I'd like you to take on a myoelectric arm for adults who have lost their right hand below the elbow. They want to carry an 8 kg shopping bag, pick up a coin, hold a pen and turn a key. Whatever they hold has to stay held if the power goes. Give the pinch at least 10 N, and let the open hand shut fully within 1.2 s. The hand should also turn at least 80° each way from thumb-up, in steps of 10° or finer, and stay where it's put.

The first size fits a round-ended limb 165 mm long, 45 mm across near its end and 70 mm across just below the elbow. The limb swells and shrinks during the day, so the wearer must be able to adjust the fit with the other hand. Whatever lies on the skin has to come out for washing. Keep the whole arm under 1 kg and under 440 mm from its edge at the elbow to the fingertip. The hand can be up to 220 mm long from the wrist joint and 95 mm across the knuckles. It's worn all day, so plan for 12 hours on a charge and plenty of sweat, but it needn't go in water. The clinics' chargers are for 7.5 V packs, and the battery must come off the arm to be charged.

We expect to make 200 a year. We're a small prosthetics workshop that prints most of what it sells, but we can't print soft plastics. One technician builds each arm at a bench, so it has to go together, and come apart for repair, with hand tools.

---

**Where four drives can go**

The limb fills the forearm, so the first question is where the motors live. The arm I end up with measures 395 mm from soft rim to fingertip. A block of drives ahead of the limb would add its own 59 mm and make 454, over the 440 allowed, and its tendons would have to cross a turning wrist. The drives go in the palm.

A motor in line with its screw needs 43 mm for motor and encoder, 47 for the screw's span and 4.6 for two plates, about 95 in all. Between the wrist's bulkhead and the knuckle bed I have 66 mm, and 90 even if the hand grows to 220. So each 12 mm motor lies above its own screw, and an 18 to 24 tooth spur pair joins them at one end. Four channels at 16 mm pitch serve index, middle, thumb, and ring with little finger. A fifth drive would free the little finger, which none of the asked grips needs, for another 24 g motor and 16 mm of width.

**Eight kilos on a cord**

A bag's handle lies on the first links. I give index and middle finger a third each, 26 N, and the other two a sixth each. With the arm hanging, the worst place is a half-bent finger. There the load passes 20 mm from the knuckle's hinge and the tendon 9 mm, so the cord carries 26 × 20 / 9 = 58 N.

The motors are wound for 3.9 mN m rated and 8.4 at the controller's 1.5 A limit. Through 4.9:1, 24/18, a 0.8 mm lead and an estimated 24% efficiency, the peak is 2π × 0.0084 × 6.53 × 0.24 / 0.0008 = 103 N at the nut. I expect 85% of that to pass the liners, so the finger gets 88 N, or 41 N at rated torque. The motor can therefore close on the bag but not hold it all day. The M5 screw holds it: its lead angle is 3.3°, so it locks with any friction above about 0.05. That also keeps a cup in the hand when the battery dies, with no brake. A ball screw would be more efficient but would run back.

Thrust ball bearings at both ends take the pull, and flanged MF63ZZ bearings only centre the journals. The nut pushes a loose acetal follower that carries the cord, so the cord doesn't go slack if a finger is held shut by hand. Springs on the rods cushion both ends of the nut's stroke, 24 mm for a finger, and give the controller its zero.

For the joints I weigh steel pins against a flexure. Pins need bores and side eyes at every joint of a finger only 15 to 19 mm wide. A TPU strip, 7 × 1 mm, is clamped between printed halves and serves both joints of a digit. Its underside is the hinge line, so it keeps its length as it bends. Round cheeks beside it take the tendon's thrust. The 0.7 mm UHMWPE cord passes 6 mm under the knuckle and 3 mm under the middle joint, so the knuckle leads. Coil springs across the back open each joint.

**A thumb set by the other hand**

Pen, coin and key need the thumb in three places. Driving that swing would take another motor. I let the wearer push it through 68°, with a notch every 22.5°. Two sprung pawls hold it, by estimate to 0.6 N m. The tendon crosses the swing's axis between two short pins, so swinging the thumb doesn't pull the cord.

**Wrist and socket**

A powered wrist would take a motor 43 mm long, before its gears, out of the 45 mm of length left, and it would need a way to command it. Instead the hand turns in a ring cut for 52 teeth to the circle, which gives 6.9° steps, with end stops at 90° each way. A sprung button with three teeth locks it. Three M4 screws release the hand for service.

A rigid socket can't follow a limb that swells. A stiff printed core carries the wrist, and two 2.2 mm lattice frames are screwed to it and drawn together by laces from a dial that one hand can turn. Their two 10 mm gaps let the elbow end close by up to 20/π = 6 mm across. Inside lies a soft, slotted TPU cup, held by a bead. With the laces slack it is pinched and drawn out to wash. As we can't print soft plastic, it is moulded on a core with four slides, and that ties this size to one mould.

The forearm covers hold to the frames' stiff end and to each other by magnets, so the frames and dial can move inside them.

**How the pieces are made**

At 200 arms a year the links, covers, chassis and frames are sintered from PA12 powder. Many are different, and moulds for them would each make only a few hundred pieces. The process wants room, so printed faces get 0.25 mm of play in most places. The ligaments and fingertip pads are moulded, the flat pads cut from rubber sheet. The block's three plates are laser-cut aluminium, two of them with reamed bearing seats; screws and rods are turned from stainless bar, nuts and followers milled, gears hobbed.

I buy motors, bearings, dial, connectors and a pack of two 18650 cells, 7.5 V and 2,600 mAh, which slides out at the elbow. Two sensors of three steel electrodes each read the muscles, with an O-ring under each electrode against sweat. Three stick-on electrodes on snap leads at the elbow give them their skin reference. Their wires and the supply lie in ducts outside the frames, then in a loose loop in a well behind the wrist, which is the slack for its turn. Two 5 A poles each way share the 6 A that four gripping motors draw.

**Putting it together**

The block is built on the bench with the cords looped in, then dropped into the chassis from the back while the cords are fed through PTFE liners. Ligaments and lower links go on, then the covers with their springs already hooked. The cords are drawn through last and belayed in each tip from the palm side, so a stretched one can be reset on the finished hand. The wrist, frames and sensors are built up on the socket's core before the hand is plugged on.

**Against the brief**

- Bag, 8 kg: the drive can pull 88 N against 58 and the screw locks. The printed links and the ligament clamps are to be tested, and so is the socket's hold on the limb, which rests on the laces alone. If they slip, bag and arm fall, so there it is missed: a washable cuff above the elbow, strapped to the frames, must hold them too, and be tested with the bag. Its straps and their anchors have to be worked out, so that they carry (8 + 0.8) × 9.81 = 86 N, let the elbow bend and keep clear of the battery and the leads.
- Pinch, 10 N: 88 N × 9.1 mm / 66 mm = 12 N at the index, and the thumb can push back with 97 N × 7.3 mm / 56 mm = 13 N. To be tested, as it rests on the estimated efficiency.
- Closing, 1.2 s: the nut runs at 22.4 mm/s over 21.2 mm, 0.95 s. Met at the motor's 11,000 rpm.
- Grip without power: met by the locking screw, as greased brass on steel has a friction of about 0.1 against the 0.05 needed. At 6.4 V the controller only lets the hand open, so a flat battery doesn't leave it shut.
- Wrist: 90° each way in 6.9° steps, met. Its hold is a weak spot. Without friction, a spring of about 5 N on 16.7° flanks holds only 5 / tan 16.7° × 22 mm = 0.37 N m. Friction must do the rest, so this needs a test. The torque that bag and key put on the lock must be worked out first; if it slips, it must get a stiffer spring or steeper flanks.
- Size: 395 mm overall without the cuff and the leads that hang loose at the elbow, a hand of 195 mm, 83 mm across the knuckles. Met.
- Limb: the cup is 166 mm deep at its sides and 160 at back and palm, 45 mm across where its dome starts and 70 at the rim. Met.
- Coin, pen and key: the thumb has a place for each. To be tried by wearers.
- Mass: estimated at 800 g without the cuff, against 1,000. To be weighed.
- Twelve hours: 2,600 mAh allows 217 mA on average, or rather less, as the hand stops closing at 6.4 V. What electronics and motors draw over a day is still to be worked out. To be tested in daily use.
- Adjustable fit: missed in part. The laces can close the elbow half, by up to 6 mm across, and how easily is to be tested. The stiff core round the other half doesn't give. That half must be sized for the swollen limb and filled with short socks as it shrinks; how much room is to be measured on wearers.
- Washing: met for the cup. The electrodes and their cases also lie on the skin, but stay bolted to the frames and can only be wiped, so there it is missed. The cases must clip in by hand from inside, as a screw holds the covers shut over them, and plug onto their leads, to come out for rinsing; the plugs' sealing is to be tested. The clips have to be worked out, and a plug for up to five wires on a case only 7.6 mm deep.
- Sweat: the electrodes are sealed, the hand isn't. Its bearings and its stop, button and detent springs are of steels that rust, so they must become stainless, and the main board must be coated. To be tested in wear.
- Battery off the arm for the 7.5 V charger: met.
- Bench assembly: screws, plugs, press fits and adhesive. The build time is to be tried.
- Repair with hand tools: met for links, cords, boards, sensors, motors and lead screws. With gears bonded on behind the motor plate, a worn motor or lead screw would mean a new block. So the gears sit unglued on their shafts' flats, held endwise between the flats' ends and the gear plate, which 5.2 mm spacers keep 0.3 mm behind them. With that plate off they slide off, and with the front plate off too, motors and lead screws come out. The wear of gears and flats is to be tested.

Other trade-offs remain. The battery bay stands 68 mm from the arm's axis, so a narrow sleeve won't pass it. Ring and little finger share one drive's pull. The roof that holds down the thumb's liner is only 0.95 mm thick, as the lead screw runs 0.6 mm above it. Whether it bears the upward pull of the thumb's cord has to be calculated before release.

Not yet in the model that follows:

- the cuff, which holds up any release to wearers
- the sensors' clips and plugs and the room for socks, which hold it up too
- the stainless bearings and springs and the main board's coating, likewise

design.py (build123d, millimetres) builds the pieces and their assembly, and ends with product, the parts list, where each made piece names the folder of its shop programs. Its other words: bodies: what moves as one, the first standing still; joins: how the copies of a body hold; joints: a tree, each at 0 in the pose drawn; stops: copies that meet at the end of a range; couples: gears, screws, belts and cables; followers: pushed along until they touch; springs: their two ends; cables: drawn only; order: each copy with the way it comes from, and how far; show: about six seconds of the product at work; stands: false if it is held, hung or bolted down; mounted: what a wall, door or bench holds; limbs: a latch, tab or flap that bends as part of its piece; carries: the load of its use; yearly: how many are made in a year; spec: the ratings, loads, sizes and flows of such a product; drives: what moves each axis; tools: tool points with their payload. Part 1 of 4:

FILE: design.py
"""Myoelectric below-elbow arm, right side: four tendon drives in the palm, flexure fingers, a locking wrist, a laced socket."""

import math
from bisect import bisect
from functools import cache

from build123d import *


# The arm's own frame: X toward the fingertips from the wrist's joint face, Y toward the thumb, Z out of the back of the hand.
RISE, WRIST_HEIGHT = 30, 158.5
FOREARM_ROLL = -13
PLAY = 0.25  # between printed faces

# Thread-forming screws for plastics, and M2 inserts
SMALL_PILOT, SMALL_CLEAR, SMALL_RECESS = 1.7, 2.5, 4.6
LARGE_PILOT, LARGE_CLEAR, LARGE_RECESS = 2.3, 3.2, 6
INSERT_D, INSERT_L, M2_CLEAR = 3, 3, 2.3

# Digits. x, y and fan of each knuckle; then the kind of its two links
LIGAMENT_Z = 10
KNUCKLES = {"index": (112.5, 33.5, 7), "middle": (117.5, 11, 1.5), "ring": (108.5, -10.5, -1), "little": (102, -31.5, -2.5)}
DIGITS = {"index": "index", "middle": "long", "ring": "long", "little": "little", "thumb": "thumb"}
# length, width, how much the waist takes off each side, height at the knuckle and at the middle joint
PROXIMALS = {"index": (37, 17.3, 0.1, 9.8, 8.9), "long": (37, 18.5, 0.8, 10.3, 9), "little": (27, 15.2, 0.2, 9.2, 8.7), "thumb": (27, 20, 0.8, 10.3, 9)}
# length, width, then width and depth behind the nail, and at the end
DISTALS = {"index": (33.6, 17, 15.8, 15, 13.2, 13.2), "long": (41, 19, 17.2, 16.4, 14.6, 14), "little": (31.3, 15, 13.6, 13.6, 10.6, 10.6), "thumb": (34, 20.5, 18.7, 16.4, 16.1, 14)}
FINGER_BELLY, FINGER_FULL = 9, 2.4
JOINT_GAP, NOSE, BEVEL_GAP = 0.4, 2.5, 0.3  # each from the hinge line
LINK_EDGE_R, KNUCKLE_RS, KNUCKLE_HALF = 0.7, (7, 5), 7.4  # the links' ends; a knuckle's shoulder and the web beside it; where the shoulder turns back
KNUCKLE_SLANTS, COVER_HEEL = (28, 52), 5  # the webs toward the thumb and toward the little finger; how far a cover reaches back round a shoulder
SWELLS, WAIST_AT, SWELL_AT, SWELL_W = {"index": 0.01, "long": 0.06}, 0.2, 0.47, 0.13  # a waist ahead of the middle joint, then the last knuckle: shares of a tip's girth and length
BENDS, CURLS = {"index": 28, "long": 24, "little": 22, "thumb": 8}, {"index": -14}  # each tip bends toward the palm, and that of the index toward the middle finger too
BEND_X, TIP_MIDDLE, TIP_ROUND, TIP_WAIST = 10, 0.6, 8, 14
TIP_SCREW_BACK, TIP_SCREW_SEAT = {"index": 16, "long": 17.4, "little": 13.2, "thumb": 14.3}, 2.6
NAILS = {"index": (7.8, 9.8, 8.4), "long": (8.5, 11.2, 9.2), "little": (6.2, 7.6, 7), "thumb": (6.7, 8.8, 9.6)}  # its middle from the tip, length, width
NAIL_SINK, NAIL_FOLD = 0.3, (0.8, 1.4)  # a nail lies this far under the skin; width and depth of the fold round it
FINGER_RANGE, THUMB_RANGE, THUMB_TIP_RANGE = 90, 60, 45
LIGAMENT_T, LIGAMENT_W, LIGAMENT_END = 1, 7, 9.4
RIBS, RIB_W, RIB_H = (5, 8.7), 1, 1.1
PARTING = LIGAMENT_T  # the hinge line lies in the ligament's underside, so the ligament keeps its length as it bends
CHEEK_R, CHEEK_Y = 2, (LIGAMENT_W / 2 + 0.2, 6.3)  # round cheeks beside the ligament take the tendon's thrust
EAR_X, EAR_Y, EAR_H = (4.2, 8.2), (CHEEK_Y[0], 5.7), 3
PHALANX_SCREW_Y, PHALANX_SCREWS = 4.5, {"index": (-3.6, 9.5), "long": (-3.4, 9.5), "little": (-1.5, 6.5), "thumb": (-3.4, 9.5)}  # their seat and length
TENDON_D, TENDON_DROPS = 0.7, (6, 3)  # twice the arm at the knuckle: it leads, and a pinch presses the middle joint on its backstops
CHANNEL_W, CHANNEL_ROOF, LIP_R = 2, 1, 3
SPRING_Z, HOOK_BAR_D, TUNNEL_W, HORN_W, HOOK_SLOT, HOOK_ROOM = 5.4, 1.8, 4.7, 4.2, 1.4, 1.6  # both springs of a digit lie in its first link, on a bar in the middle
HORNS = {"index": (3.2, 4.5), "long": (3.2, 4.5), "little": (2.6, 4.2), "thumb": (0.8, 5.4)}  # x and z of their other bars: past the hinge, so a folded joint holds its spring clear of the ligament
CLAMP_S, CLAMP_Y, CLAMP_FACE, CLAMP_H = 3.8, 3.1, -3.4, 2.6  # on the bent part of the tip
BOLLARD_D, BOLLARD_H, CLAMP_HEAD_D = 3.6, 1.2, 6  # two turns of tendon are squeezed to the bollard's height
FINGER_PAD, SHORT_PAD, PAD_T, PAD_DROP = (14, 9, 2), (8, 9, 1), 1.5, 8.4  # length, width, corner radius
TIP_PADS = {"index": (5.4, 15), "long": (6.2, 17), "little": (5.4, 15), "thumb": (6.6, 18)}  # how far its rear edge lies under the joint face, and its slope
TIP_PAD_BACK, TIP_PAD_KEY = 15, (9, 2, 5, 1.2)  # the key's place, length, width, height

# Palm. x, y from and to, z from and to, height of the widest line, fullness above and below it
PALM_ROWS = [(0, -28.5, 30.5, -24, 25, 0, 2.25, 2.05), (12, -33.2, 34.8, -24.3, 25, 0, 2.45, 2.1), (24, -38.5, 37.8, -24, 25.1, 0.3, 2.55, 2.35), (40, -42, 40, -21.6, 25.3, 1.2, 2.65, 2.7),
             (57, -42, 41, -17.7, 25.5, 2.6, 2.8, 3.05), (72, -41.1, 41.6, -14.7, 25.2, 4.2, 3.15, 3.25), (86, -40.2, 42.6, -11.8, 24.2, 6.2, 3.65, 3.4), (101, -39.6, 43.3, -6.6, 22, 8.5, 4.3, 3.3), (121, -39, 40.5, 0, 20.3, 10, 5, 3)]
# The ball of the thumb is an egg that is blended into the palm, from the hand's edge round to the thumb's root: its centre, its reach back and ahead, its half axes across, their tilt,
# how its outer side sweeps back, and its fullness
THENAR_AT, THENAR_REACH, THENAR_AXES, THENAR_TILT, THENAR_SWEEP, THENAR_FULL, THENAR_BLEND = (52, 26, -10), (41.5, 31), (24, 20), 42, 12, 2.15, 7
PALM_FROM, PALM_TO, PALM_WALL = 1.2, 121, 1.8
VALLEYS, VALLEY_DEPTH, VALLEY_W, VALLEY_X = (21, 0, -21), 1.8, 5, (64, 108)  # between the knuckles
BED_Z = LIGAMENT_Z + PARTING
SEAM, SEAM_GAP = [(-2, 4), (36, 4), (40, 6.5), (48, 4), (84, BED_Z), (125, BED_Z)], 0.4
RELIEF_AT, RELIEF_D, RELIEF_Z = (58, 4), 37, (25.9, 27)
GRIP_BUTTON_AT, GRIP_BUTTON_D, GRIP_BUTTON_Z = (54.5, 11), 19, (22.3, 27.7)
PILLARS, PILLAR_D, PILLAR_GRIP = [(30, -35.8, 5), (33, 38.2, 4.4), (76, -34.8, 10.5), (76, 37, 10.5)], 5.6, 4  # x, y, top
HATCH_AT, HATCH, HATCH_GRIP = (54, -13), (60, 30, 8), 1.5
HATCH_SCREWS = [(41, -20, -16.5), (41, -3.5, -17.5), (76, -17, -10.4), (76, -4, -10.6)]  # x, y, joint face
PALM_PAD_AT, PALM_PAD_TILT, PALM_PAD = (58.5, -13, -17.9), -11.5, (26, 22, 7)
BULKHEAD_X, BULKHEAD_W, DOVETAIL_W, DOVETAIL_X, DOVETAIL_Z = (14, 21.5), 52, (27, 33), 18.5, (-15, 13)
WRIST_BOLTS, LUG_T = [(17.8, -21.5), (17.8, 21.5)], 3
KNUCKLE_PIECE_TOP, KNUCKLE_SEAT, KNUCKLE_SCREWS = 17.6, 15, [(102, 19.8), (103, -1), (94.5, -21.5)]

# Actuator block, from the motor plate's inner face and the plane of the lead screws
BLOCK_AT = (38, 1, -1)
DRIVES = {"index": 24, "middle": 8, "thumb": -8, "ring": -24}
SPAN, PLATE_T, GEAR_ROOM = 47, 2.28, 5.2  # the gear plate keeps the loose gears on their flats, with 0.3 of play
PLATE_W, PLATE_Z, PLATE_R = 66, (-6, 16.5), 4
ROD_D, TIE_Y, ROD_OFFSET, SPIGOT_D, SPIGOT_L, SPIGOT_LEAD = 3, 16, 5.8, 2, 2, 0.3
GUIDE_YS = [side * (TIE_Y + way * (TIE_Y / 2 + ROD_OFFSET)) for side in (1, -1) for way in (1, -1)]
MODULE, PINION_TEETH, WHEEL_TEETH, BACKLASH, GEAR_W, GEAR_HUB_D, GEAR_HUB_L, GEAR_OFF = 0.5, 18, 24, 0.05, 3, 5, 1, 0.9
MOTOR_Z, WHEEL_ROOM = MODULE * (PINION_TEETH + WHEEL_TEETH) / 2, MODULE * (WHEEL_TEETH + 2) + 1.2
MOTOR_D, MOTOR_L, ENCODER_D, ENCODER_L, MOTOR_PILOT, MOTOR_BOLT = 12, 37, 10, 6, 5, 4.5
SHAFT_D, SHAFT_FLAT, GEAR_PLAY = 3, 1.25, 0.02  # the flat is measured from the axis
SCREW_D, LEAD, SCREW_COLLAR, JOURNAL_D, END_FLOAT = 5, 0.8, 4, SHAFT_D - 0.01, 0.1
BEARING_D, BEARING_W, FLANGE_D, FLANGE_T = 6, 2.5, 7.2, 0.6  # MF63ZZ: radial load only, its inner ring slides on the journal
THRUST_D, THRUST_H, THRUST_WASHER = 7, 3.5, 1.1  # F3-7M: takes the tendon's pull
NUT_T, NUT_H, FOLLOWER_T, FORK_D, FORK_SHORT = 5, 7.2, 3, 3.2, 0.3
EYE_Y, EYE_Z, EYE_D, EYE_MOUTH, FOLLOWER_BORE = 3.9, 2.2, 1.2, 1.9, 5.3  # the tendons pull within the thread's radius, so the nut doesn't cock
LOOP_WALL, LOOP_W, LOOP_DEPTH = 0.8, 1.2, 1.2  # a groove leads the tendon from eye to eye, with this wall between it and the lead screw's bore
LOOP_Z = FOLLOWER_BORE / 2 + LOOP_WALL + LOOP_W / 2
STOP_SPRING_L, THUMB_REST, STOP_SLEEVE = 7.5, 12, (4, 3.1)  # the springs close up at 4, before a slider reaches a thrust bearing; a sleeve brings one forward to the open thumb's nut
FAIRLEADS = {"index": [(1.4, 29.6, 3.7), (1.4, 23, 5.4)], "middle": [(1.4, 11.9, 4.2), (1.4, 5.4, 4.8)], "ring": [(2.2, -14.2, 4.9)], "little": [(0.5, -31, 4.7)]}  # each liner's mouth: x from the front plate, y, z
FINGER_LINER, FLARE = (2, 1), (3, 0.8)  # outside and bore; the flare's diameter and length
TENDON_HOLES = {"index": 2.7, "middle": 2.7, "ring": 3.3, "little": 2.7}  # in the front plate
STROKE = SPAN - 2 * STOP_SPRING_L - NUT_T - FOLLOWER_T
SPACER_Z, SPACER_D, SPACER_BORE = 6.5, 4, 2.2
BOARD_W, BOARD_T, BOARD_Z, BOARD_TAB_Y, BOARD_TAB_W = 42, 1.6, 17, 16.5, 5
BOARD_SOCKETS = {"wrist": (PLAY - SPAN / 2, 0)} | {name: (x, side * BOARD_W / 2) for side, names in ((1, ("button", "index", "middle")), (-1, ("vibrator", "ring", "thumb"))) for name, x in zip(names, (-16.5, -1.5, 14.5))}
CRADLE_TOP, CRADLE_X, CRADLE_FOOT, FRONT_FLOOR = -5.1, (34.3, 48.5), -12, -5.6  # the cradle and the floor stay under the sliders' track

# Thumb
SWING_AT, SWING, NOTCHES = (0, 21, -22.5), 68, 16
NOTCH = 360 / NOTCHES  # at 0 it opposes index and middle finger, one notch on the index alone, three notches on the index's side
BARREL_X, BARREL_R, MOUNT_SEAT, MOUNT_FLOOR = (44, 70), 8.5, -11, -7.5
MOUNT_XS, MOUNT_W, MOUNT_R, MOUNT_WEB = (26.5, 79), 20.4, 6, 3.5  # the mount is let flush into the ball of the thumb; its web reaches this far past the axis
THUMB_WAY_XS, THUMB_WAY_FROM, THUMB_WAY_R = (46, 86), 7, 9  # the hollow in the ball that the thumb swings into
THUMB_HINGE, THUMB_LEAN, STUB_L, STUB_COVER_L, STUB_SCREW = (62, 0, -17.5), 72, 18, 16, (-12.4, 3.2)
PIN_D, PINS = 3, [(31, 20), (65, 12)]  # x, length
MOUNT_SCREWS, THUMB_TENDON_X = (41.2, 73.5), 62.5
LINER_D, LINER_BORE, LINER_R, LINER_Z, LINER_XS = 2.5, 1.5, 6, -6.4, (49, 42)  # x of its mouth and of its turn
LINER_BED_W, LINER_ROOF_L, LINER_ROOF_TOP = LINER_D + 5, 5, -4.1  # behind the thumb nut's track, a roof holds the mouth down against the rising tendon
STOP_R, STOP_HALF, STOP_L = 4.5, 25, 2.5
NOTCH_DEPTH, NOTCH_FLANK, PAWL_BITE = 1.1, 40, 0.9  # two greased pawls, each pressed with 24 N, hold the swing to about 0.6 N m
PAWL_RS, PAWL_W, PAWL_XS, PAWL_PLAY, BARREL_PLAY = (3.3, 8), 8.4, (38.2, 43.6), 0.15, (0.4, 0.05)  # the pawls keep the barrel against the front lug
DETENT_Y, DETENT_SPRING_L, DETENT_BORE = 5.6, 8.5, 4.6
DETENT_FOOT, PAWL_LIFT = PAWL_XS[0] - DETENT_SPRING_L, PAWL_BITE + 0.2

# Wrist, with its button toward +Z; it is fitted with the button on the palm side
RING_R, RING_L, RING_WALL, RING_BORE, RING_SCREW_X, RING_SEAT = 28, 15.8, 5, 24.7, -12.3, 26.8
TEETH, TOOTH_R, TOOTH_GAP, LOCK_TEETH, WRIST_RANGE = 52, (21, 23), (1.95, 0.75), 3, 90  # flanks of 16.7 degrees: the outer lock teeth, which lean 6.9, still enter with 9.8 of taper
TOOTH_PLAY, TOOTH_SHORT = 0.12, 0.3  # of the button's teeth, at each flank and at the tip
HUB_R, HUB_L, HUB_PLAY, CLUTCH_T, KEY_W, KEY_DEPTH, CHEEKS_W = 16, 11, 0.15, 3.5, 5, 2.5, 18
FELT_R, FELT_T, FELT_RECESS = (14, 22), 1, 0.55  # squeezed by a fifth, it keeps the flange against the ring
HAND_SCREW_X, HAND_SCREW_ANGLES, HAND_SCREW_SEAT, SLEEVE_R = 5.8, (30, 150, 270), 20.4, 21.8
HAND_SCREW_D, HAND_SCREW_L, HAND_HEAD, HUB_INSERT, HUB_INSERT_TOP = 4, 10, (7.6, 2.2), (5, 6), 15.8
BUTTON_W, BUTTON_X, BUTTON_Z, BUTTON_TRAVEL, LOCK_W, LOCK_FOOT = 14, (0.6, 10.5), (9.2, 30), 2.2, 13, 12
BUTTON_FOOT_W = 9.5  # the narrow foot leaves the hub a wall round its inserts
BUTTON_TAB_END, BUTTON_TAB_T = 16, 2.5  # the tab stands out from under the forearm cover's lip at every turn of the wrist
BUTTON_SPRING_X, BUTTON_SPRING_L = 5, 11
PLUG_X, PLUG_Z, OPENING, PLUG_WAY_W = -7.5, -1, (16, 11, 4), 18
PLUG_W, PLUG_PITCH, RECEPTACLE, PLUG, MATED_L = 12.85, 3, (14, 8.28), (16.89, 6.85), 24.77  # Micro-Fit 3.0, two rows of four: length and height of each half
PLUG_XS = (PLUG_X + MATED_L - PLUG[0], PLUG_X + MATED_L)

# Forearm covers. x, y from and to, z from and to, reach of the battery bay
FOREARM_ROWS = [(-202, -44, 46, -45.5, 44.6, 68), (-175, -42, 42, -45, 44, 67), (-150, -40, 38, -43, 42, 66), (-125, -38, 35.5, -41.5, 39.5, 65), (-109, -37, 34, -39, 36.6, 54), (-91, -36, 33, -37.5, 33.7, 36),
                (-65, -35, 33, -40, 32.3, 25), (-42, -35, 33, -40, 31.9, 25), (-18, -35, 33.2, -36.2, 31.3, 25), (10, -36, 34.5, -36.2, 30.6, 25)]
CREST, CREST_H, CREST_W = [(-202, 84), (-165, 87), (-120, 93), (-65, 94), (10, 97)], 2.6, 11  # a soft ridge down the back of the arm: x and angle, height, half its width in degrees
SWELLING_X, SWELLING, SWELLING_H = -160, (26, 19), 3.6  # it runs into a swelling over the sensor: half its length, half its width in degrees
COVER_WALL, COVER_GAP, COVER_EDGE_R, COVER_SEAM_R, COVER_CORNER_R, BAY_HALF = 1.6, 2, 1.5, 0.6, 2.5, 25
CUFF_LIP, CUFF_RS = [(-3.5, -39), (0, -36), (6.5, -29.5), (9.2, -21), (6, -6), (2.8, 12), (0, 34), (-0.6, 39)], (32.5, 35.5)  # x and y: on the palm side the cover reaches forward over the heel of the hand
RIM = (-198, -192, 46)  # x on the seam, x at that height
CATCH_X, CATCH, CATCH_STEM, CATCH_SEAT, CATCH_SCREW_SEAT = -19, (11, 12, 2), 6, 34, 30.5
MAGNETS, MAGNET_D, MAGNET_T = [(-48, 29.5), (-102, 31)], 6, 2  # under each cover's crown: x, radius of the joint face
SEAM_MAGNETS = [(-130, -59.8), (-150, -60.6)]  # x, y: toward the elbow the covers hold each other, and the frames close freely inside them
COVER_PINS, COVER_PIN_D, DIAL_SHIFT = (-29.5, -56), 3, 7  # the dial's notch is this much longer, as the dial moves with the laces

# Sockets and frames; angles run from +Y toward +Z
FRAME_ROWS, FRAME_T, FRAME_GAP, FRAME_SPLIT = [(-16.1, 28), (-112, 30.2), (-182, 38.2), (-202, 39.6)], 2.2, 10, 120  # the wearer's sizes; the arm ends below the elbow, and the laces hold it on
FRAME_SCREWS, FRAME_SCREW_SINK = [(x, side * 48) for x in (-23, -36) for side in (1, -1)], 0.4
RIDGE_X, RIDGE, RIDGE_PLAY = -35, (8, 20, 1.5), 0.1  # keys each frame to the socket, and takes the shear off its screws
SOCKET_T, SOCKET_FIT, SOCKET_NECK, SOCKET_FLOOR = 2.4, 0.05, (-41, 19.5), 3.2
WELL_R, WELL_XS = (12, 17), (-17, -28)  # the loom twists here, walled off from the limb
SLACK_R, SLACK_TURNS = 12, (45, 165)  # its loose loop in the well, from and to these angles past its slot
SLIT_X, SLITS = -50, range(20, 360, 60)
SOFT_T, LINING_T, LINING_END, SOFT_BLEND = 2, 1.6, -56, -128  # the proximal socket's wall under the frames, and inside the distal socket; the centre of its dome
LINING_PLAY, SOFT_EDGE_R, SOFT_FLUTE_R, SOFT_VENT_L, SPRUE_FLAT = 0.3, 0.8, 3.5, 9, 0.3
SOCKET_RIM, FRAME_RIM = (-199.5, -193.5), (-181, -190)  # x at the covers' seams and at their crowns: the soft rim stands out behind frames and covers all round
BEAD_X, BEAD_W, BEAD_H = -116, 3, 1.2
FLUTES, FLUTE_W, FLUTE_DEPTH, VENT, VENT_PITCH = 18, 4, 0.8, (5, 2.2), 15
CABLE_SLOT_W, CABLE_SLOT_END, CABLE_DROP_X = 7.5, -34, -24  # the wires leave the frames here, where these are screwed down and can't close
DUCTS = {"battery": (151, 5.4, -187, -42), "upper": (102, 2.2, -132, -29), "lower": (282, 2.2, -132, -29)}  # angle, width, x from and to: the wires lie in the frames' outside, clear of the gaps and of the skin
DUCT_DEPTH, DUCT_H, DUCT_RAMP, KEEPER_XS, KEEPER = 1.2, 1.6, 5, (-56, -80, -104), (2.5, 1.3)  # the keepers' length and height
LATTICE, STRUT = 14, 2.6
SENSOR_X, SENSOR_ANGLES, SENSOR, SENSOR_SINK, SENSOR_WALL = -152, (90, 270), (36, 19, 6.4), 5, 1.2
SENSOR_BOARD, SENSOR_BOARD_Z, SENSOR_LID_T, SENSOR_SOCKET_X, WIRE_NOTCH = (32, 15, 1), 3, 1.2, 6, (2.4, 4.2, 5.4)  # the notch's width, floor and roof
ELECTRODE_PITCH, ELECTRODE_D, ELECTRODE_H, ELECTRODE_STEM, ELECTRODE_EDGE = 12, 8, 1.3, 4, 0.6
SEAL_CORD, SEAL_GROOVE = 1, (6.6, 0.75)  # an O-ring under each electrode's head; the groove's diameter and depth
STRAP_BOLT, STRAP_W, STRAP_T = 23, 9, 1.5
BATTERY_X, BATTERY, BATTERY_LIFT = -156, (69, 37, 19), 1.2
CLIPS, CLIP_W, CLIP_T, CLIP_LIP, CLIP_LEAD = (-10, 18), 8, 2.2, 2.4, 1.5
LATCH_T, LATCH_H, LATCH_BARB, LATCH_TAB, PULL_TAB = 1.8, 7, 1.5, 6.5, (6, 14, 1)
DIAL_X, DIAL_ANGLE, DIAL_D, DIAL_H, SEAT_D, SEAT_H, DIAL_KEY = -158, 332, 23, 7, 25, 2.5, (3, 22.4)
LACE_XS, LACE_OFF, LACE_PORT, LACE_LIFT, LACE_WAY = (-122.8, -181.5), 14, 4, 0.9, 1.6  # the laces pass before and behind the sensor
LACE_GUIDES, SCOOP_GUIDE_X = (26, 52, 78), -177

# Leads at the elbow: x, angle, radius, and the turns of a snap's boot and of its patch's tab
SNAPS, BATTERY_PLUG = [(-211.5, 91, 37.5, 0, 0), (-203, 186, 45, -75, 0), (-224, 182, 41, -50, -90)], (-213, 157, 43)
SNAP_BOOT, SNAP_BOOT_Z, SNAP_BOOT_DS, STUD_D, STUD_NECK = 15, 2.8, (5.4, 3.6), 3.8, 3.1
PATCH_D, PATCH_T, PEEL_TAB = 18, 0.8, (8, 15, 3)  # the tab's width, its reach from the stud, its corner radius
XT30, XT30_SEAM_X, XT30_GRIP_XS, XT30_GROOVE = (21, 10.2, 5.2), -3.5, (-9, -7.5, -6, 3, 4.5, 6, 7.5, 9), (0.5, 0.3)

FLAT = (Align.CENTER, Align.CENTER, Align.MIN)
CUT, KEEP = Mode.SUBTRACT, Mode.INTERSECT
ALONG_X = Rot(0, 90, 0)
sin, cos, tan = (lambda angle, f=f: f(math.radians(angle)) for f in (math.sin, math.cos, math.tan))

ARM = Location(Plane((0, 0, WRIST_HEIGHT), x_dir=(cos(RISE), 0, sin(RISE)), z_dir=(0, -1, 0)))
FOREARM = Rot(FOREARM_ROLL, 0, 0)
WRIST = Rot(180, 0, 0)
BLOCK = Pos(*BLOCK_AT)
SWING_AXIS = Pos(*SWING_AT)
STUB = Location(Plane(THUMB_HINGE, x_dir=(cos(THUMB_LEAN), 0, -sin(THUMB_LEAN)), z_dir=(-sin(THUMB_LEAN), 0, -cos(THUMB_LEAN))))
ROOTS = {name: Pos(x, y, LIGAMENT_Z) * Rot(0, 0, fan) for name, (x, y, fan) in KNUCKLES.items()} | {"thumb": SWING_AXIS * STUB}
TIPS = {kind: Pos(BEND_X, 0, PARTING) * Rot(0, bend, 0) for kind, bend in BENDS.items()}
BACKWARD, OVER = Rot(0, 0, 180), Rot(180, 0, 0)
PAWLS = (Location(), OVER)


# ---------------------------------------------------------------- features that many pieces share

def slab(xs, ys, zs, mode=Mode.ADD):
    """A block between limits, at the current locations."""
    with Locations((sum(xs) / 2, sum(ys) / 2, sum(zs) / 2)):
        Box(abs(xs[1] - xs[0]), abs(ys[1] - ys[0]), abs(zs[1] - zs[0]), mode=mode)


def post(d, z0, z1, mode=Mode.ADD):
    """A cylinder on the local Z axis."""
    with Locations((0, 0, min(z0, z1))):
        Cylinder(d / 2, abs(z1 - z0), align=FLAT, mode=mode)


def bore(d, z0, z1):
    post(d, z0, z1, CUT)


def across(width):
    return -width / 2, width / 2


def outline(plane, points):
    with BuildSketch(plane) as sketch:
        with BuildLine():
            Polyline(*points, close=True)
        make_face()
    return sketch.sketch


def turned(points, axis=Axis.Z, mode=Mode.ADD):
    """A profile revolved about Z, as (radius, z), or about X, as (x, radius)."""
    revolve(outline(Plane.XZ, points), axis, mode=mode)


def rounded(place, length, width, radius):
    with BuildSketch(Plane(place)) as sketch:
        RectangleRounded(length, width, radius)
    return sketch.sketch


def radial(x, angle, r, tilt=0):
    """A place on the arm whose Z points outward and whose X runs along the arm."""
    return Pos(x, 0, 0) * Rot(angle - 90, 0, 0) * Pos(0, 0, r) * Rot(0, tilt, 0)


def steps(a, b, count):
    return [a + (b - a) * k / count for k in range(count + 1)]


def row_at(rows, x):
    """The sizes at x, on curves that pass through the rows and never overshoot them."""
    k = min(max(bisect([r[0] for r in rows], x) - 1, 0), len(rows) - 2)
    rate = lambda i, c: (rows[i + 1][c] - rows[i][c]) / (rows[i + 1][0] - rows[i][0])

    def slope(i, c):
        p, q = rate(max(i - 1, 0), c), rate(min(i, len(rows) - 2), c)
        return 2 * p * q / (p + q) if p * q > 0 else 0

    h = rows[k + 1][0] - rows[k][0]
    t = (x - rows[k][0]) / h
    return [(1 + 2 * t) * (1 - t) ** 2 * rows[k][c] + t * (1 - t) ** 2 * h * slope(k, c) + t * t * (3 - 2 * t) * rows[k + 1][c] + t * t * (t - 1) * h * slope(k + 1, c) for c in range(1, len(rows[0]))]


def oval(angle, a, b, full):
    """Radius of an oval with the half axes a and b; full is 2 for an ellipse, 6 for nearly a box."""
    return (abs(cos(angle) / a) ** full + abs(sin(angle) / b) ** full) ** (-1 / full)


def skin(point, stations, count, start, wall=0.0):
    """A loft through closed sections across X; with a wall, the room inside it."""
    sections = []
    for x in stations:
        ring = []
        for angle in steps(start, start + 360, count)[:-1]:
            p = point(x, angle)
            if wall:
                out = (point(x, angle + 0.5) - point(x, angle - 0.5)).cross(Vector(1, 0, 0)).normalized()
                p -= out * wall * math.hypot(1, out.dot(point(x + 0.5, angle) - point(x - 0.5, angle)))
            ring.append(p)
        sections.append(Wire([Edge.make_spline(ring, periodic=True, parameters=list(range(count + 1)))]))
    return Solid.make_loft(sections)


# ---------------------------------------------------------------- fingers and thumb

def finger_point(rows, x, angle, size=1.0):
    half, z0, z1 = row_at(rows, x)
    r = size * oval(angle, 1, 1, FINGER_FULL)
    return Vector(x, r * cos(angle) * half, (z0 + z1) / 2 + r * sin(angle) * (z1 - z0) / 2)


@cache
def proximal_skin(kind, heel=False):
    """With a heel, its root follows the knuckle's shoulder back on the little finger's side."""
    length, width, waist, root_top, far_top = PROXIMALS[kind]
    fall = root_top - far_top
    rows = [(-COVER_HEEL, width / 2, -FINGER_BELLY, root_top), (0, width / 2, -FINGER_BELLY, root_top), (length / 3, width / 2 - 0.4 * waist, -FINGER_BELLY - 0.5, root_top - fall / 4),
            (2 * length / 3, width / 2 - waist, -FINGER_BELLY - 0.4, root_top - 0.6 * fall), (length, width / 2 - min(2 * waist, 0.5), -FINGER_BELLY, far_top)]
    with BuildPart() as link:
        add(skin(lambda x, a: finger_point(rows, x, a), steps(-COVER_HEEL if heel else JOINT_GAP, length - JOINT_GAP, 3), 16, -90))
        if heel:
            turn = 2 * JOINT_GAP * tan(KNUCKLE_SLANTS[1] / 2) + KNUCKLE_HALF
            with BuildSketch() as shoulder:
                add(outline(Plane.XY, [(JOINT_GAP, width), (JOINT_GAP - 10, width), (JOINT_GAP - 10, -turn - 10 / tan(KNUCKLE_SLANTS[1])), (JOINT_GAP, -turn)]))
                fillet(shoulder.vertices().sort_by_distance((0, -turn))[0], KNUCKLE_RS[0] + 2 * JOINT_GAP)
            extrude(amount=15, both=True, mode=CUT)
        fillet([edge for edge in link.faces().sort_by(SortBy.AREA)[-1].edges() if abs(edge.center().X - length / 2) > length / 4], LINK_EDGE_R)
    return link.part


@cache
def distal_skin(kind):
    length, width, waist_w, waist_h, end_w, end_h = DISTALS[kind]
    middle = lambda x: TIP_MIDDLE - (x - BEND_X) * tan(BENDS[kind])
    waist, top = length - TIP_WAIST, PROXIMALS[kind][4]
    rows = [(0, width / 2, 0.6 - top, top + 0.4), (8, width / 2 - 0.1, 0.4 - top, top - 0.2), *[(x, w / 2, middle(x) - h / 2, middle(x) + h / 2) for x, w, h in ((waist, waist_w, waist_h), (length, end_w, end_h))]]
    closing = lambda x: math.sqrt(1 - (max(x - length + TIP_ROUND, 0) / TIP_ROUND) ** 2)
    bell = lambda x, share: math.exp(-(((x / length - share) / SWELL_W) ** 2))
    swell = lambda x: 1 + SWELLS.get(kind, 0) * (bell(x, SWELL_AT) - bell(x, WAIST_AT))
    curl = [(0, 0), (BEND_X, 0), *[tuple((tip_end(kind) * Pos(-back, 0, 0)).position)[:2] for back in (TIP_WAIST, 0)]]
    stations = steps(JOINT_GAP, length - TIP_ROUND, 9) + [length - TIP_ROUND * (1 - sin(a)) for a in steps(0, 84, 5)[1:]]
    link = skin(lambda x, a: finger_point(rows, x, a, swell(x) * closing(x)) + Vector(0, *row_at(curl, x), 0), stations, 16, -90)
    return link.fillet(LINK_EDGE_R, link.faces().sort_by(Axis.X)[0].edges())


def tip_length(kind):
    return (DISTALS[kind][0] - BEND_X) / cos(BENDS[kind])


def tip_end(kind):
    """The end of a digit, on its bent joint face."""
    return TIPS[kind] * Pos(CLAMP_S, 0, 0) * Rot(0, 0, CURLS.get(kind, 0)) * Pos(tip_length(kind) - CLAMP_S, 0, 0)


def link_ends(kind):
    return Location(), Pos(PROXIMALS[kind][0], 0, 0) * BACKWARD


def folds(kind):
    """The two joints of a digit: how far each folds, the tendon's drop there, and the bevel's gap. The thumb's bevels meet as its stops."""
    return list(zip((THUMB_RANGE, THUMB_TIP_RANGE), TENDON_DROPS, (0, 0))) if kind == "thumb" else [(FINGER_RANGE, drop, BEVEL_GAP) for drop in TENDON_DROPS]


def bevel(place, fold, depth, ys):
    """Room for the next link to fold, and for the ligament to bend, at an end whose +X leads into the piece."""
    swing, _, gap = fold
    foot = gap + depth * tan(swing / 2)
    extrude(place * outline(Plane.XZ.offset(-ys[1]), [(-30, 0), (gap, 0), (foot, -depth), (foot, -30), (-30, -30)]), ys[1] - ys[0], dir=(place * Rot(90, 0, 0)).z_axis.direction, mode=CUT)
    with Locations(place):
        slab((-1, NOSE), across(2 * CHEEK_Y[0]), (-NOSE, PARTING + 1), CUT)


def cheeks():
    with Locations(Rot(90, 0, 0), Rot(-90, 0, 0)):
        post(2 * CHEEK_R, *CHEEK_Y)


def cheek_seats(places):
    """The phalanx forms the lower part of each seat, its cover the upper."""
    with Locations(*[place * Rot(90, 0, 0) for place in places]):
        bore(2 * (CHEEK_R + PLAY), *across(2 * (CHEEK_Y[1] + PLAY)))


def lip_x(fold):
    """Where the channel's floor starts to curve down; it meets the bevel square, so the tendon never lies on an edge."""
    swing, drop, gap = fold
    return gap + (drop + TENDON_D / 2 + LIP_R * (1 - cos(swing / 2))) * tan(swing / 2) + LIP_R * sin(swing / 2)


def tendon_travel(fold):
    swing, _, gap = fold
    return 2 * (lip_x(fold) - gap * cos(swing / 2) - (LIP_R + TENDON_D / 2) * math.radians(swing / 2))


def mouth(fold):
    """The channel's floor and roof at one end of a link, from the outside inward."""
    swing, drop, _ = fold
    x, z = lip_x(fold) - LIP_R * tan(swing / 4), -drop - TENDON_D / 2
    return [(x - 5 * cos(swing / 2), z - 5 * sin(swing / 2)), (x, z)], [(x - 5, CHANNEL_ROOF - drop), (x, CHANNEL_ROOF - drop)]


def channel(place, fold, floor_on, roof_on, width=CHANNEL_W):
    floor, roof = mouth(fold)
    with BuildSketch(Plane(place * Rot(90, 0, 0))) as side:
        with BuildLine():
            FilletPolyline(*floor, *floor_on, radius=LIP_R)
            Polyline(floor[0], *roof, *roof_on, floor_on[-1])
        make_face()
    extrude(side.sketch, width / 2, both=True, mode=CUT)


def level_channel(place, fold, end, width=CHANNEL_W):
    channel(place, fold, [(end, -fold[1] - TENDON_D / 2)], [(end, CHANNEL_ROOF - fold[1])], width)


def ligament_seat(places, reach, ribs):
    with Locations(*places):
        slab((-1, reach), across(2 * CHEEK_Y[0]), (0, PARTING + 0.5), CUT)
        with Locations(*[(x, 0) for x in ribs]):
            slab(across(RIB_W + 0.3), across(2 * CHEEK_Y[0]), (-RIB_H - 0.1, 0.5), CUT)


def ears(places):
    """Lugs beside the ligament that locate the top cover."""
    side = [(EAR_X[0], 0), (EAR_X[0], EAR_H - 1), (EAR_X[0] + 1, EAR_H), (EAR_X[1] - 0.5, EAR_H), (EAR_X[1], EAR_H - 0.5), (EAR_X[1], 0)]
    extrude([(place * outline(Plane.XZ.offset(way * sum(EAR_Y) / 2), side)).face() for place in places for way in (1, -1)], (EAR_Y[1] - EAR_Y[0]) / 2, both=True)


def ear_pockets(places):
    with Locations(*places):
        with Locations((0, sum(EAR_Y) / 2), (0, -sum(EAR_Y) / 2)):
            slab((EAR_X[0] - PLAY, EAR_X[1] + PLAY), across(EAR_Y[1] - EAR_Y[0] + 2 * PLAY), (0, EAR_H + PLAY), CUT)


def horn(joint, kind):
    """A fork that reaches over a joint into the first link's tunnel, with a bar for the return spring's hook."""
    (x, z), r = HORNS[kind], HOOK_BAR_D / 2
    side = [(-JOINT_GAP - 0.5, z - r), (x, z - r), (x, z + r), (-JOINT_GAP, z + 2 * r), (-JOINT_GAP - 0.5, z + 2 * r)]
    extrude([(joint * outline(Plane.XZ.offset(way * (HORN_W + HOOK_SLOT) / 4), side)).face() for way in (1, -1)], (HORN_W - HOOK_SLOT) / 4, both=True)
    with Locations(joint * Pos(x, 0, z) * Rot(90, 0, 0)):
        if x - r + JOINT_GAP < HOOK_ROOM:  # behind a short fork the cover is hollowed, so that the hook goes round the bar
            Cylinder(r + HOOK_ROOM, HOOK_SLOT, mode=CUT)
        Cylinder(r, HORN_W)


def spring_line(kind):
    """A return spring's place at a straight joint, its X along the spring from the horn's bar, and its length between the bars."""
    (x, z), middle = HORNS[kind], PROXIMALS[kind][0] / 2
    return Pos(x, 0, z) * Rot(0, -math.degrees(math.atan2(SPRING_Z - z, middle - x)), 0) * Pos(HOOK_BAR_D / 2, 0, 0), round(math.hypot(middle - x, SPRING_Z - z) - HOOK_BAR_D, 2)


def backstops():
    """Two lugs that meet the cover before this one when the joint is straight."""
    with Locations((0, 4), (0, -4)):
        slab((-JOINT_GAP, JOINT_GAP + 0.5), across(2.4), (3.6, 6.2))


def phalanx_screws(kind):
    return [Pos(PROXIMALS[kind][0] / 2, way * PHALANX_SCREW_Y, 0) for way in (1, -1)]


def proximal_phalanx(kind):
    length, (root, far), seat = PROXIMALS[kind][0], folds(kind), PHALANX_SCREWS[kind][0]
    with BuildPart() as phalanx:
        add(proximal_skin(kind))
        slab((-1, length + 1), across(30), (-PAD_DROP, PARTING), KEEP)
        for place, fold in zip(link_ends(kind), (root, far)):
            bevel(place, fold, FINGER_BELLY, across(30))
        ligament_seat(link_ends(kind), length / 2 + 1, RIBS[:1])
        cheek_seats(link_ends(kind)[1:])
        cheeks()
        ears(link_ends(kind))
        with Locations(*phalanx_screws(kind)):  # screwed from the palm side, on each side of the tendon
            bore(SMALL_CLEAR, seat, PARTING)
        with BuildSketch(Plane.XY.offset(seat)):  # the slim fingers' recesses open to the side
            with Locations(*[place * turn for place, turn in zip(phalanx_screws(kind), (Location(), BACKWARD))]):
                Circle(SMALL_RECESS / 2)
                if kind in ("index", "little"):
                    Rectangle(SMALL_RECESS, SMALL_RECESS, align=(Align.CENTER, Align.MIN))
        extrude(amount=-FINGER_BELLY, mode=CUT)
        channel(Location(), root, *[[(length - x, z) for x, z in side[::-1]] for side in mouth(far)])
    return phalanx.part


def proximal_cover(kind):
    with BuildPart() as cover:
        add(proximal_skin(kind, kind == "long"))
        split(bisect_by=Plane.XY.offset(PARTING), keep=Keep.TOP)
        backstops()
        slab((-1, PROXIMALS[kind][0] + 1), across(TUNNEL_W), (0, SPRING_Z + SPRINGS[kind][1] / 2 + PLAY), CUT)  # the springs' tunnel is open underneath
        with Locations(Pos(PROXIMALS[kind][0] / 2, 0, SPRING_Z) * Rot(90, 0, 0)):
            Cylinder(HOOK_BAR_D / 2, TUNNEL_W + 0.6)
        ear_pockets(link_ends(kind))
        cheek_seats(link_ends(kind))
        with Locations(*phalanx_screws(kind)):
            bore(SMALL_PILOT, 0, sum(PHALANX_SCREWS[kind]) + 0.6)
    return cover.part


def tip_cover_side(kind):
    """All that lies above the bent joint face."""
    end = DISTALS[kind][0] + 2
    return outline(Plane.XZ, [(-1, PARTING), (BEND_X, PARTING), (end, PARTING - (end - BEND_X) * tan(BENDS[kind])), (end, 20), (-1, 20)])


def tip_screw_place(kind):
    return tip_end(kind) * Pos(-TIP_SCREW_BACK[kind], 0, 0)


def tip_pad_place(kind):
    """The pad's flat back, from its rear edge; it rises to the end of the digit."""
    drop, slope = TIP_PADS[kind]
    return tip_end(kind) * Pos(-TIP_PAD_BACK, 0, -drop) * Rot(0, -slope, 0)


def tip_pad_key(more, mode):
    x, length, width, height = TIP_PAD_KEY
    slab((x - length / 2 - more, x + length / 2 + more), across(width + 2 * more), (-0.5, height + more), mode)


def clamp_outline(kind, z, width=SMALL_RECESS):
    return rounded(TIPS[kind] * Pos(CLAMP_S, 0, z), width, 2 * CLAMP_Y + width, width / 2 - 0.2)


def distal_phalanx(kind):
    fold = folds(kind)[1]
    with BuildPart() as phalanx:
        add(distal_skin(kind))
        extrude(tip_cover_side(kind), 15, both=True, mode=CUT)
        bevel(Location(), fold, FINGER_BELLY + 2, across(30))
        ligament_seat([Location()], LIGAMENT_END + 0.2, RIBS)
        cheeks()
        ears([Location()])
        # the tendon is belayed on two bollards, in a pocket open to the palm side, so it is set and reset on the finished hand
        extrude(clamp_outline(kind, -1), CLAMP_H + 1)
        extrude(clamp_outline(kind, CLAMP_FACE, CLAMP_HEAD_D + 2 * PLAY), -9, mode=CUT)
        if kind == "little":  # too slim for side walls
            extrude(rounded(TIPS[kind] * Pos(CLAMP_S, 0, CLAMP_FACE), SMALL_RECESS, 20, 1), -9, mode=CUT)
        level_channel(Location(), fold, BEND_X + 1.5)
        with Locations(TIPS[kind]):
            with Locations((CLAMP_S, CLAMP_Y), (CLAMP_S, -CLAMP_Y)):
                post(BOLLARD_D, CLAMP_FACE - BOLLARD_H, CLAMP_FACE + 1)
                bore(SMALL_PILOT, CLAMP_FACE - BOLLARD_H, CLAMP_H)
        with Locations(tip_screw_place(kind)):
            bore(SMALL_PILOT, TIP_SCREW_SEAT - 7.1, 1)
        with Locations(tip_pad_place(kind)):
            slab((0, 25), across(30), (-15, 0), CUT)
            tip_pad_key(0.1, CUT)
    return phalanx.part


def tip_pad(kind):
    """The rubber pulp of a digit, round its end."""
    with BuildPart() as pulp:
        add(tip_pad_place(kind).inverse() * distal_skin(kind))
        slab((0, 25), across(30), (-15, 0), KEEP)
        tip_pad_key(0, Mode.ADD)
    return pulp.part


def distal_cover(kind):
    (back, length, width), (fold_w, fold_depth) = NAILS[kind], NAIL_FOLD
    plan = lambda less: rounded(tip_end(kind) * Pos(-back, 0, 0.8), length - 2 * less, width - 2 * less, 0.42 * min(length, width) - less)
    sunk = lambda depth: Pos(TIPS[kind].z_axis.direction * -depth) * distal_skin(kind)
    with BuildPart() as bed:
        extrude(plan(0), 10)
        add(sunk(fold_depth), mode=CUT)
    with BuildPart() as nail:
        extrude(plan(fold_w), 10)
        add(sunk(NAIL_SINK), mode=KEEP)
    with BuildPart() as cover:
        add(distal_skin(kind))
        add(bed.part, mode=CUT)
        add(nail.part)
        extrude(tip_cover_side(kind), 15, both=True, mode=KEEP)
        backstops()
        horn(BACKWARD, kind)
        ear_pockets([Location()])
        cheek_seats([Location()])
        extrude(clamp_outline(kind, -0.1, SMALL_RECESS + 2 * PLAY), CLAMP_H + 0.1 + PLAY, mode=CUT)
        extrude(clamp_outline(kind, CLAMP_H, SMALL_RECESS + 2 * PLAY), 2 * CLAMP_H, dir=(0, 0, -1), mode=CUT)
        with Locations(tip_screw_place(kind)):
            bore(SMALL_CLEAR, -1, TIP_SCREW_SEAT)
            bore(SMALL_RECESS, TIP_SCREW_SEAT, 12)
    return cover.part


def ligament(kind):
    length = PROXIMALS[kind][0]
    with BuildPart() as strip:
        slab((-LIGAMENT_END, length + LIGAMENT_END), across(LIGAMENT_W), (0, LIGAMENT_T))
        with BuildSketch(Plane.XZ):
            with Locations(*[(x, 0) for x in (-RIBS[1], -RIBS[0], 0, RIBS[0], length - RIBS[0], length, length + RIBS[0], length + RIBS[1])]):
                Trapezoid(RIB_W, RIB_H, 84, rotation=180, align=(Align.CENTER, Align.MIN))
        extrude(amount=LIGAMENT_W / 2, both=True)
        with Locations(*phalanx_screws(kind)):
            Hole(SMALL_CLEAR / 2 + 0.1)
    return strip.part


def pad(length, width, radius, notches=()):
    with BuildPart() as sheet:
        extrude(rounded(Location(), length, width, radius), PAD_T)
        for y in notches:  # the screws under it stay in reach
            with Locations((0, y)):
                Hole(SMALL_RECESS / 2)
    return sheet.part


def make_index_phalanx(): return proximal_phalanx("index")
def make_long_phalanx(): return proximal_phalanx("long")
def make_little_phalanx(): return proximal_phalanx("little")
def make_thumb_phalanx(): return proximal_phalanx("thumb")
def make_index_cover(): return proximal_cover("index")
def make_long_cover(): return proximal_cover("long")
def make_little_cover(): return proximal_cover("little")
def make_thumb_cover(): return proximal_cover("thumb")
def make_index_tip(): return distal_phalanx("index")
def make_long_tip(): return distal_phalanx("long")
def make_little_tip(): return distal_phalanx("little")
def make_thumb_tip(): return distal_phalanx("thumb")
def make_index_tip_cover(): return distal_cover("index")
def make_long_tip_cover(): return distal_cover("long")
def make_little_tip_cover(): return distal_cover("little")
def make_thumb_tip_cover(): return distal_cover("thumb")
def make_long_ligament(): return ligament("long")
def make_short_ligament(): return ligament("little")
def make_index_tip_pad(): return tip_pad("index")
def make_long_tip_pad(): return tip_pad("long")
def make_little_tip_pad(): return tip_pad("little")
def make_thumb_tip_pad(): return tip_pad("thumb")
def make_finger_pad(): return pad(*FINGER_PAD, across(2 * PHALANX_SCREW_Y))
def make_short_pad(): return pad(*SHORT_PAD, across(2 * PHALANX_SCREW_Y))
def make_palm_pad(): return pad(*PALM_PAD)


@cache
def stub_skin():
    half, top = PROXIMALS["thumb"][1] / 2, PROXIMALS["thumb"][3]
    rows = [(-STUB_L, BARREL_R - 1, -7, 9), (-STUB_L / 2, half - 0.5, -FINGER_BELLY, top), (0, half, -FINGER_BELLY, top)]
    return STUB * skin(lambda x, a: finger_point(rows, x, a), steps(-STUB_L, -JOINT_GAP, 4), 16, -90)


def stop_sector(x, first, last, inner, outer):
    with BuildSketch(Plane.YZ.offset(x)) as sector:
        with BuildLine():
            arcs = [CenterArc((0, 0), r, first, last - first) for r in (inner, outer)]
            Line(arcs[0] @ 0, arcs[1] @ 0)
            Line(arcs[0] @ 1, arcs[1] @ 1)
        make_face()
    return sector.sketch


def notches(numbers, mode):
    """Radial vees in the barrel's rear face, the first along +Y; a pawl's teeth are three of them."""
    depth = BARREL_X[0] + NOTCH_DEPTH - PAWL_XS[1]
    vee = outline(Plane.XZ.offset(1 - PAWL_RS[0]), [(PAWL_XS[1], depth / tan(NOTCH_FLANK)), (PAWL_XS[1] + depth, 0), (PAWL_XS[1], -depth / tan(NOTCH_FLANK))])
    for k in numbers:
        extrude(Rot(k * NOTCH, 0, 0) * vee, BARREL_R, dir=(0, cos(k * NOTCH), sin(k * NOTCH)), mode=mode)


def pawl_section(x, more=0.0):
    with BuildSketch(Plane.YZ.offset(x)) as section:
        Circle(PAWL_RS[1] + more)
        with Locations((PAWL_RS[0] - more, 0)):
            Rectangle(BARREL_R, PAWL_W + 2 * more, align=(Align.MIN, Align.CENTER), mode=KEEP)
    return section.sketch


def stub_screws():
    return [STUB * Pos(STUB_SCREW[0], way * STUB_SCREW[1], 0) for way in (1, -1)]

def make_thumb_base():
    # swings between the mount's lugs; the tendon crosses its axis between the two pins, so swinging doesn't pull it
    with BuildPart() as base:
        turned([(BARREL_X[0], 0), (BARREL_X[0], BARREL_R - 0.5), (BARREL_X[0] + 0.5, BARREL_R), (BARREL_X[1] - 0.5, BARREL_R), (BARREL_X[1], BARREL_R - 0.5), (BARREL_X[1], 0)], Axis.X)
        add(stub_skin())
        with Locations(STUB):
            slab((-STUB_COVER_L - PLAY, 2), across(30), (PARTING, 30), CUT)
        bevel(STUB * BACKWARD, folds("thumb")[0], FINGER_BELLY + 1, across(30))
        ligament_seat([STUB * BACKWARD], LIGAMENT_END + 0.2, RIBS)
        cheek_seats([STUB])
        ears([STUB * BACKWARD])
        with Locations(*stub_screws()):
            bore(SMALL_PILOT, -3.6, 1)
        level_channel(STUB * BACKWARD, folds("thumb")[0], STUB_L - 1)
        with BuildSketch(Plane.YZ.offset(THUMB_TENDON_X)):  # the tendon sweeps this fan, over a round lip
            with BuildLine():
                side, low = CHANNEL_W / 2 - 0.05, -LIP_R - 1.5
                FilletPolyline((side, low), (side, -0.6), (12, 12 / tan(SWING) - 1.2), radius=LIP_R)
                Polyline((12, 12 / tan(SWING) - 1.2), (12, 12), (-side, 12), (-side, low), (side, low))
            make_face()
        extrude(amount=1.4, both=True, mode=CUT)
        with Locations(ALONG_X):
            bore(PIN_D + 0.3, BARREL_X[0], sum(PINS[0]) + 0.5)
            bore(PIN_D + 0.3, PINS[1][0] - 0.5, BARREL_X[1])
        extrude(stop_sector(BARREL_X[1], 90 - STOP_HALF - SWING, 90 + STOP_HALF, STOP_R - 0.5, BARREL_R + 0.2), STOP_L + 0.3, dir=(-1, 0, 0), mode=CUT)
        with Locations(ALONG_X):
            bore(2 * (PAWL_RS[0] - PAWL_PLAY), BARREL_X[0], BARREL_X[0] + NOTCH_DEPTH + 0.1)
        notches(range(NOTCHES), CUT)
    return base.part


def make_detent_pawl():
    with BuildPart() as pawl:
        slab(PAWL_XS, (0, BARREL_R), across(PAWL_W))
        notches((-1, 0, 1), Mode.ADD)
        extrude(pawl_section(PAWL_XS[0]), BARREL_X[0] + PAWL_BITE - PAWL_XS[0], mode=KEEP)
        chamfer(pawl.faces().sort_by(Axis.X)[0].edges(), 0.3)
    return pawl.part


def make_thumb_ligament_cover():
    with BuildPart() as cover:
        add(stub_skin())
        with Locations(STUB):
            slab((-STUB_COVER_L, 2), across(30), (PARTING, 30), KEEP)
        horn(STUB, "thumb")
        ear_pockets([STUB * BACKWARD])
        cheek_seats([STUB])
        with Locations(*stub_screws()):
            bore(SMALL_CLEAR, 0, PARTING + TIP_SCREW_SEAT)
            bore(SMALL_RECESS, PARTING + TIP_SCREW_SEAT, 15)
    return cover.part


def mount_outline(more=0.0):
    return rounded(Pos(sum(MOUNT_XS) / 2, 0, 0), MOUNT_XS[1] - MOUNT_XS[0] + 2 * more, MOUNT_W + 2 * more, MOUNT_R + more)


def thumb_way(more=0.0):
    """A section on the swing's axis that faces along the thumb when this is swung right out."""
    facing = Location(Plane((sum(THUMB_WAY_XS) / 2, 0, 0), x_dir=(1, 0, 0), z_dir=(0, sin(SWING), -cos(SWING))))
    half = PROXIMALS["thumb"][1] / 2 + PLAY
    return rounded(facing * Pos(0, half, THUMB_WAY_FROM - more), THUMB_WAY_XS[1] - THUMB_WAY_XS[0] + 2 * more, 4 * half + 2 * more, THUMB_WAY_R + more)


def make_thumb_mount():
    top, gap = MOUNT_SEAT - SWING_AT[2], (BARREL_X[0] - BARREL_PLAY[0], BARREL_X[1] + BARREL_PLAY[1])
    with BuildPart() as mount:
        extrude(Pos(0, 0, top) * mount_outline(), 30, dir=(0, 0, -1))
        add(SWING_AXIS.inverse() * palm_skin(), mode=KEEP)
        extrude(thumb_way(), 10, mode=CUT)
        slab(gap, (0, 15), (-15, BARREL_R + 0.5), CUT)  # on the side that the thumb doesn't swing to, a web ties the two lugs together
        slab(gap, (-BARREL_R - 0.5, 0), (-15, 0), CUT)
        slab(gap, (-15, 0), (-15, -MOUNT_WEB), CUT)
        with Locations(ALONG_X):
            bore(2 * BARREL_R + 1, *gap)
            bore(PIN_D + PLAY, 0, MOUNT_XS[1] + 1)
        extrude(stop_sector(BARREL_X[1] + 1, 90 - STOP_HALF, 90 + STOP_HALF, STOP_R, BARREL_R + 2), STOP_L + 1, dir=(-1, 0, 0))
        for place in PAWLS:
            extrude(place * pawl_section(gap[0], PAWL_PLAY), gap[0] - PAWL_XS[0] + PAWL_LIFT + 0.1, dir=(-1, 0, 0), mode=CUT)
            with Locations(place * Pos(0, DETENT_Y, 0) * ALONG_X):
                bore(DETENT_BORE, DETENT_FOOT, PAWL_XS[0])
        with Locations(*[(x, 0) for x in MOUNT_SCREWS]):
            bore(SMALL_PILOT, top - 6.8, top)
        with Locations((THUMB_TENDON_X, 0)):
            bore(LINER_D + 0.5, 0, top)
    return mount.part


# ---------------------------------------------------------------- palm

def thenar_size(*point):
    """1 on the ball of the thumb, less inside it."""
    x, y, z = (v - centre for v, centre in zip(point, THENAR_AT))
    u, v = y * cos(THENAR_TILT) + z * sin(THENAR_TILT), z * cos(THENAR_TILT) - y * sin(THENAR_TILT)
    along = x + u * tan(THENAR_SWEEP)
    return sum(abs(a / half) ** THENAR_FULL for a, half in zip((along, u, v), (THENAR_REACH[along > 0], *THENAR_AXES))) ** (1 / THENAR_FULL)


def palm_point(x, angle):
    y0, y1, z0, z1, mid, above, below = row_at(PALM_ROWS, x)
    up = sin(angle) > 0
    r = oval(angle, 1, 1, above if up else below)
    y, z = (y0 + y1) / 2 + r * cos(angle) * (y1 - y0) / 2, r * sin(angle) * (z1 - mid if up else mid - z0)
    grown = min(max((x - VALLEY_X[0]) / (VALLEY_X[1] - VALLEY_X[0]), 0), 1)
    valley = up * sin(angle) * VALLEY_DEPTH * grown * grown * (3 - 2 * grown) * sum(math.exp(-(((y - v) / VALLEY_W) ** 2)) for v in VALLEYS)
    centre = Vector(x, SWING_AT[1] - BARREL_R / 2, mid)
    out, near, far = Vector(x, y, mid + z - valley) - centre, 1, 2
    while far - near > 1e-7:  # out to where the blend of palm and thumb's ball ends
        size = (near + far) / 2
        near, far = (size, far) if size ** -THENAR_BLEND + thenar_size(x, centre.Y + out.Y * size, mid + out.Z * size) ** -THENAR_BLEND > 1 else (near, size)
    return centre + out * near


@cache
def palm_skin(wall=0.0):
    return skin(palm_point, steps(PALM_FROM - bool(wall), PALM_TO + bool(wall), 28), 64, -140, wall)


def knuckle_line(back, lanes=True):
    """The hand's plan from x = back to the knuckles: one line that rounds each knuckle and sweeps back into the web. Under the back cover each finger has a lane cut into the web."""
    root = lambda name, y: (ROOTS[name] * Pos(-JOINT_GAP, y, -LIGAMENT_Z)).position
    corners = []
    for ahead, behind, side in (("middle", "index", 1), ("middle", "ring", -1), ("ring", "little", -1)):
        slant, shoulder, facing = KNUCKLE_SLANTS[side < 0], root(ahead, side * KNUCKLE_HALF), ROOTS[behind].x_axis.direction
        sweep_back = (ROOTS[ahead] * Rot(0, 0, side * (90 + slant))).x_axis.direction
        web = shoulder + sweep_back * (root(behind, 0) - shoulder).dot(facing) / sweep_back.dot(facing)
        corners += list(zip((shoulder, web), KNUCKLE_RS))[::-side]
    with BuildSketch() as plan:
        add(outline(Plane.XY, [(back, -60), *[(p.X, p.Y) for p in (root("little", -25), *[corner for corner, _ in corners[::-1]], root("index", 25))], (back, 60)]))
        for corner, radius in corners:
            fillet(plan.vertices().sort_by_distance(corner)[0], radius)
        for name in KNUCKLES if lanes else ():
            with Locations(Pos(root(name, 0)) * Rot(0, 0, KNUCKLES[name][2])):
                Rectangle(20, PROXIMALS[DIGITS[name]][1] + 1, align=(Align.MIN, Align.CENTER), mode=CUT)
    return plan.sketch


def seam_side(top, lift=0.0):
    return outline(Plane.XZ, [*[(x, z + lift) for x, z in SEAM], (SEAM[-1][0], top), (SEAM[0][0], top)])


def dovetail(more=0.0):
    neck, wide, x = DOVETAIL_W[0] / 2 + more, DOVETAIL_W[1] / 2 + more, BULKHEAD_X[0]
    return outline(Plane.XY.offset(DOVETAIL_Z[0] - more), [(x - 1, -neck), (x, -neck), (DOVETAIL_X + more, -wide), (DOVETAIL_X + more, wide), (x, neck), (x - 1, neck)])


def hatch_outline(less=0.0):
    return rounded(Pos(*HATCH_AT, -36), HATCH[0] - 2 * less, HATCH[1] - 2 * less, HATCH[2] - less)


def hand_screws():
    return [radial(HAND_SCREW_X, angle, 0) for angle in HAND_SCREW_ANGLES]


def liner_points():
    """The thumb's tendon runs back from its nut, turns round under the block, and drops into the thumb mount."""
    y = BLOCK_AT[1] + DRIVES["thumb"]
    return [(LINER_XS[0], y, LINER_Z), (LINER_XS[1], y, LINER_Z), (LINER_XS[1], y + 2 * LINER_R, LINER_Z), (THUMB_TENDON_X, SWING_AT[1], LINER_Z), (THUMB_TENDON_X, SWING_AT[1], LINER_Z - LINER_R - 0.8)]


def liner_line(count=None):
    with BuildLine() as line:
        FilletPolyline(*liner_points()[:count], radius=LINER_R)
    return line.wire()


def along_liner(d, mode, hollow=0.0):
    with BuildSketch(Plane(liner_points()[0], z_dir=(-1, 0, 0))) as section:
        Circle(d / 2)
        if hollow:
            Circle(hollow / 2, mode=CUT)
    sweep(section.sketch, liner_line(), mode=mode)


def liner_strip(width, z):
    """The liner's level run, in plan."""
    return Pos(0, 0, z - LINER_Z) * Face(liner_line(4).offset_2d(width / 2))


def liner_roof():
    x, y, z = liner_points()[0]
    slab((x - LINER_ROOF_L, x), [y + side for side in across(LINER_BED_W)], (z, LINER_ROOF_TOP))


def make_tendon_liner():
    with BuildPart() as liner:
        along_liner(LINER_D, Mode.ADD, LINER_BORE)
    return liner.part


RUNS = [(name, run) for name, mouths in FAIRLEADS.items() for run in range(len(mouths))]  # two runs of tendon for index and middle, one each for ring and little


def tendon_eye(name, run):
    """In the block's frame: where a run leaves its nut at rest."""
    return Vector(SPAN - STOP_SPRING_L, DRIVES.get(name, DRIVES["ring"]) + (-EYE_Y if run or name == "little" else EYE_Y), EYE_Z)


def tendon_aim(name, run, travel):
    """In the block's frame: the mouth of a run's liner, and the way from the nut to it."""
    mouth_at = Vector(FAIRLEADS[name][run]) + Vector(SPAN + PLATE_T, 0, 0)
    return mouth_at, (mouth_at - tendon_eye(name, run) + Vector(travel, 0, 0)).normalized()
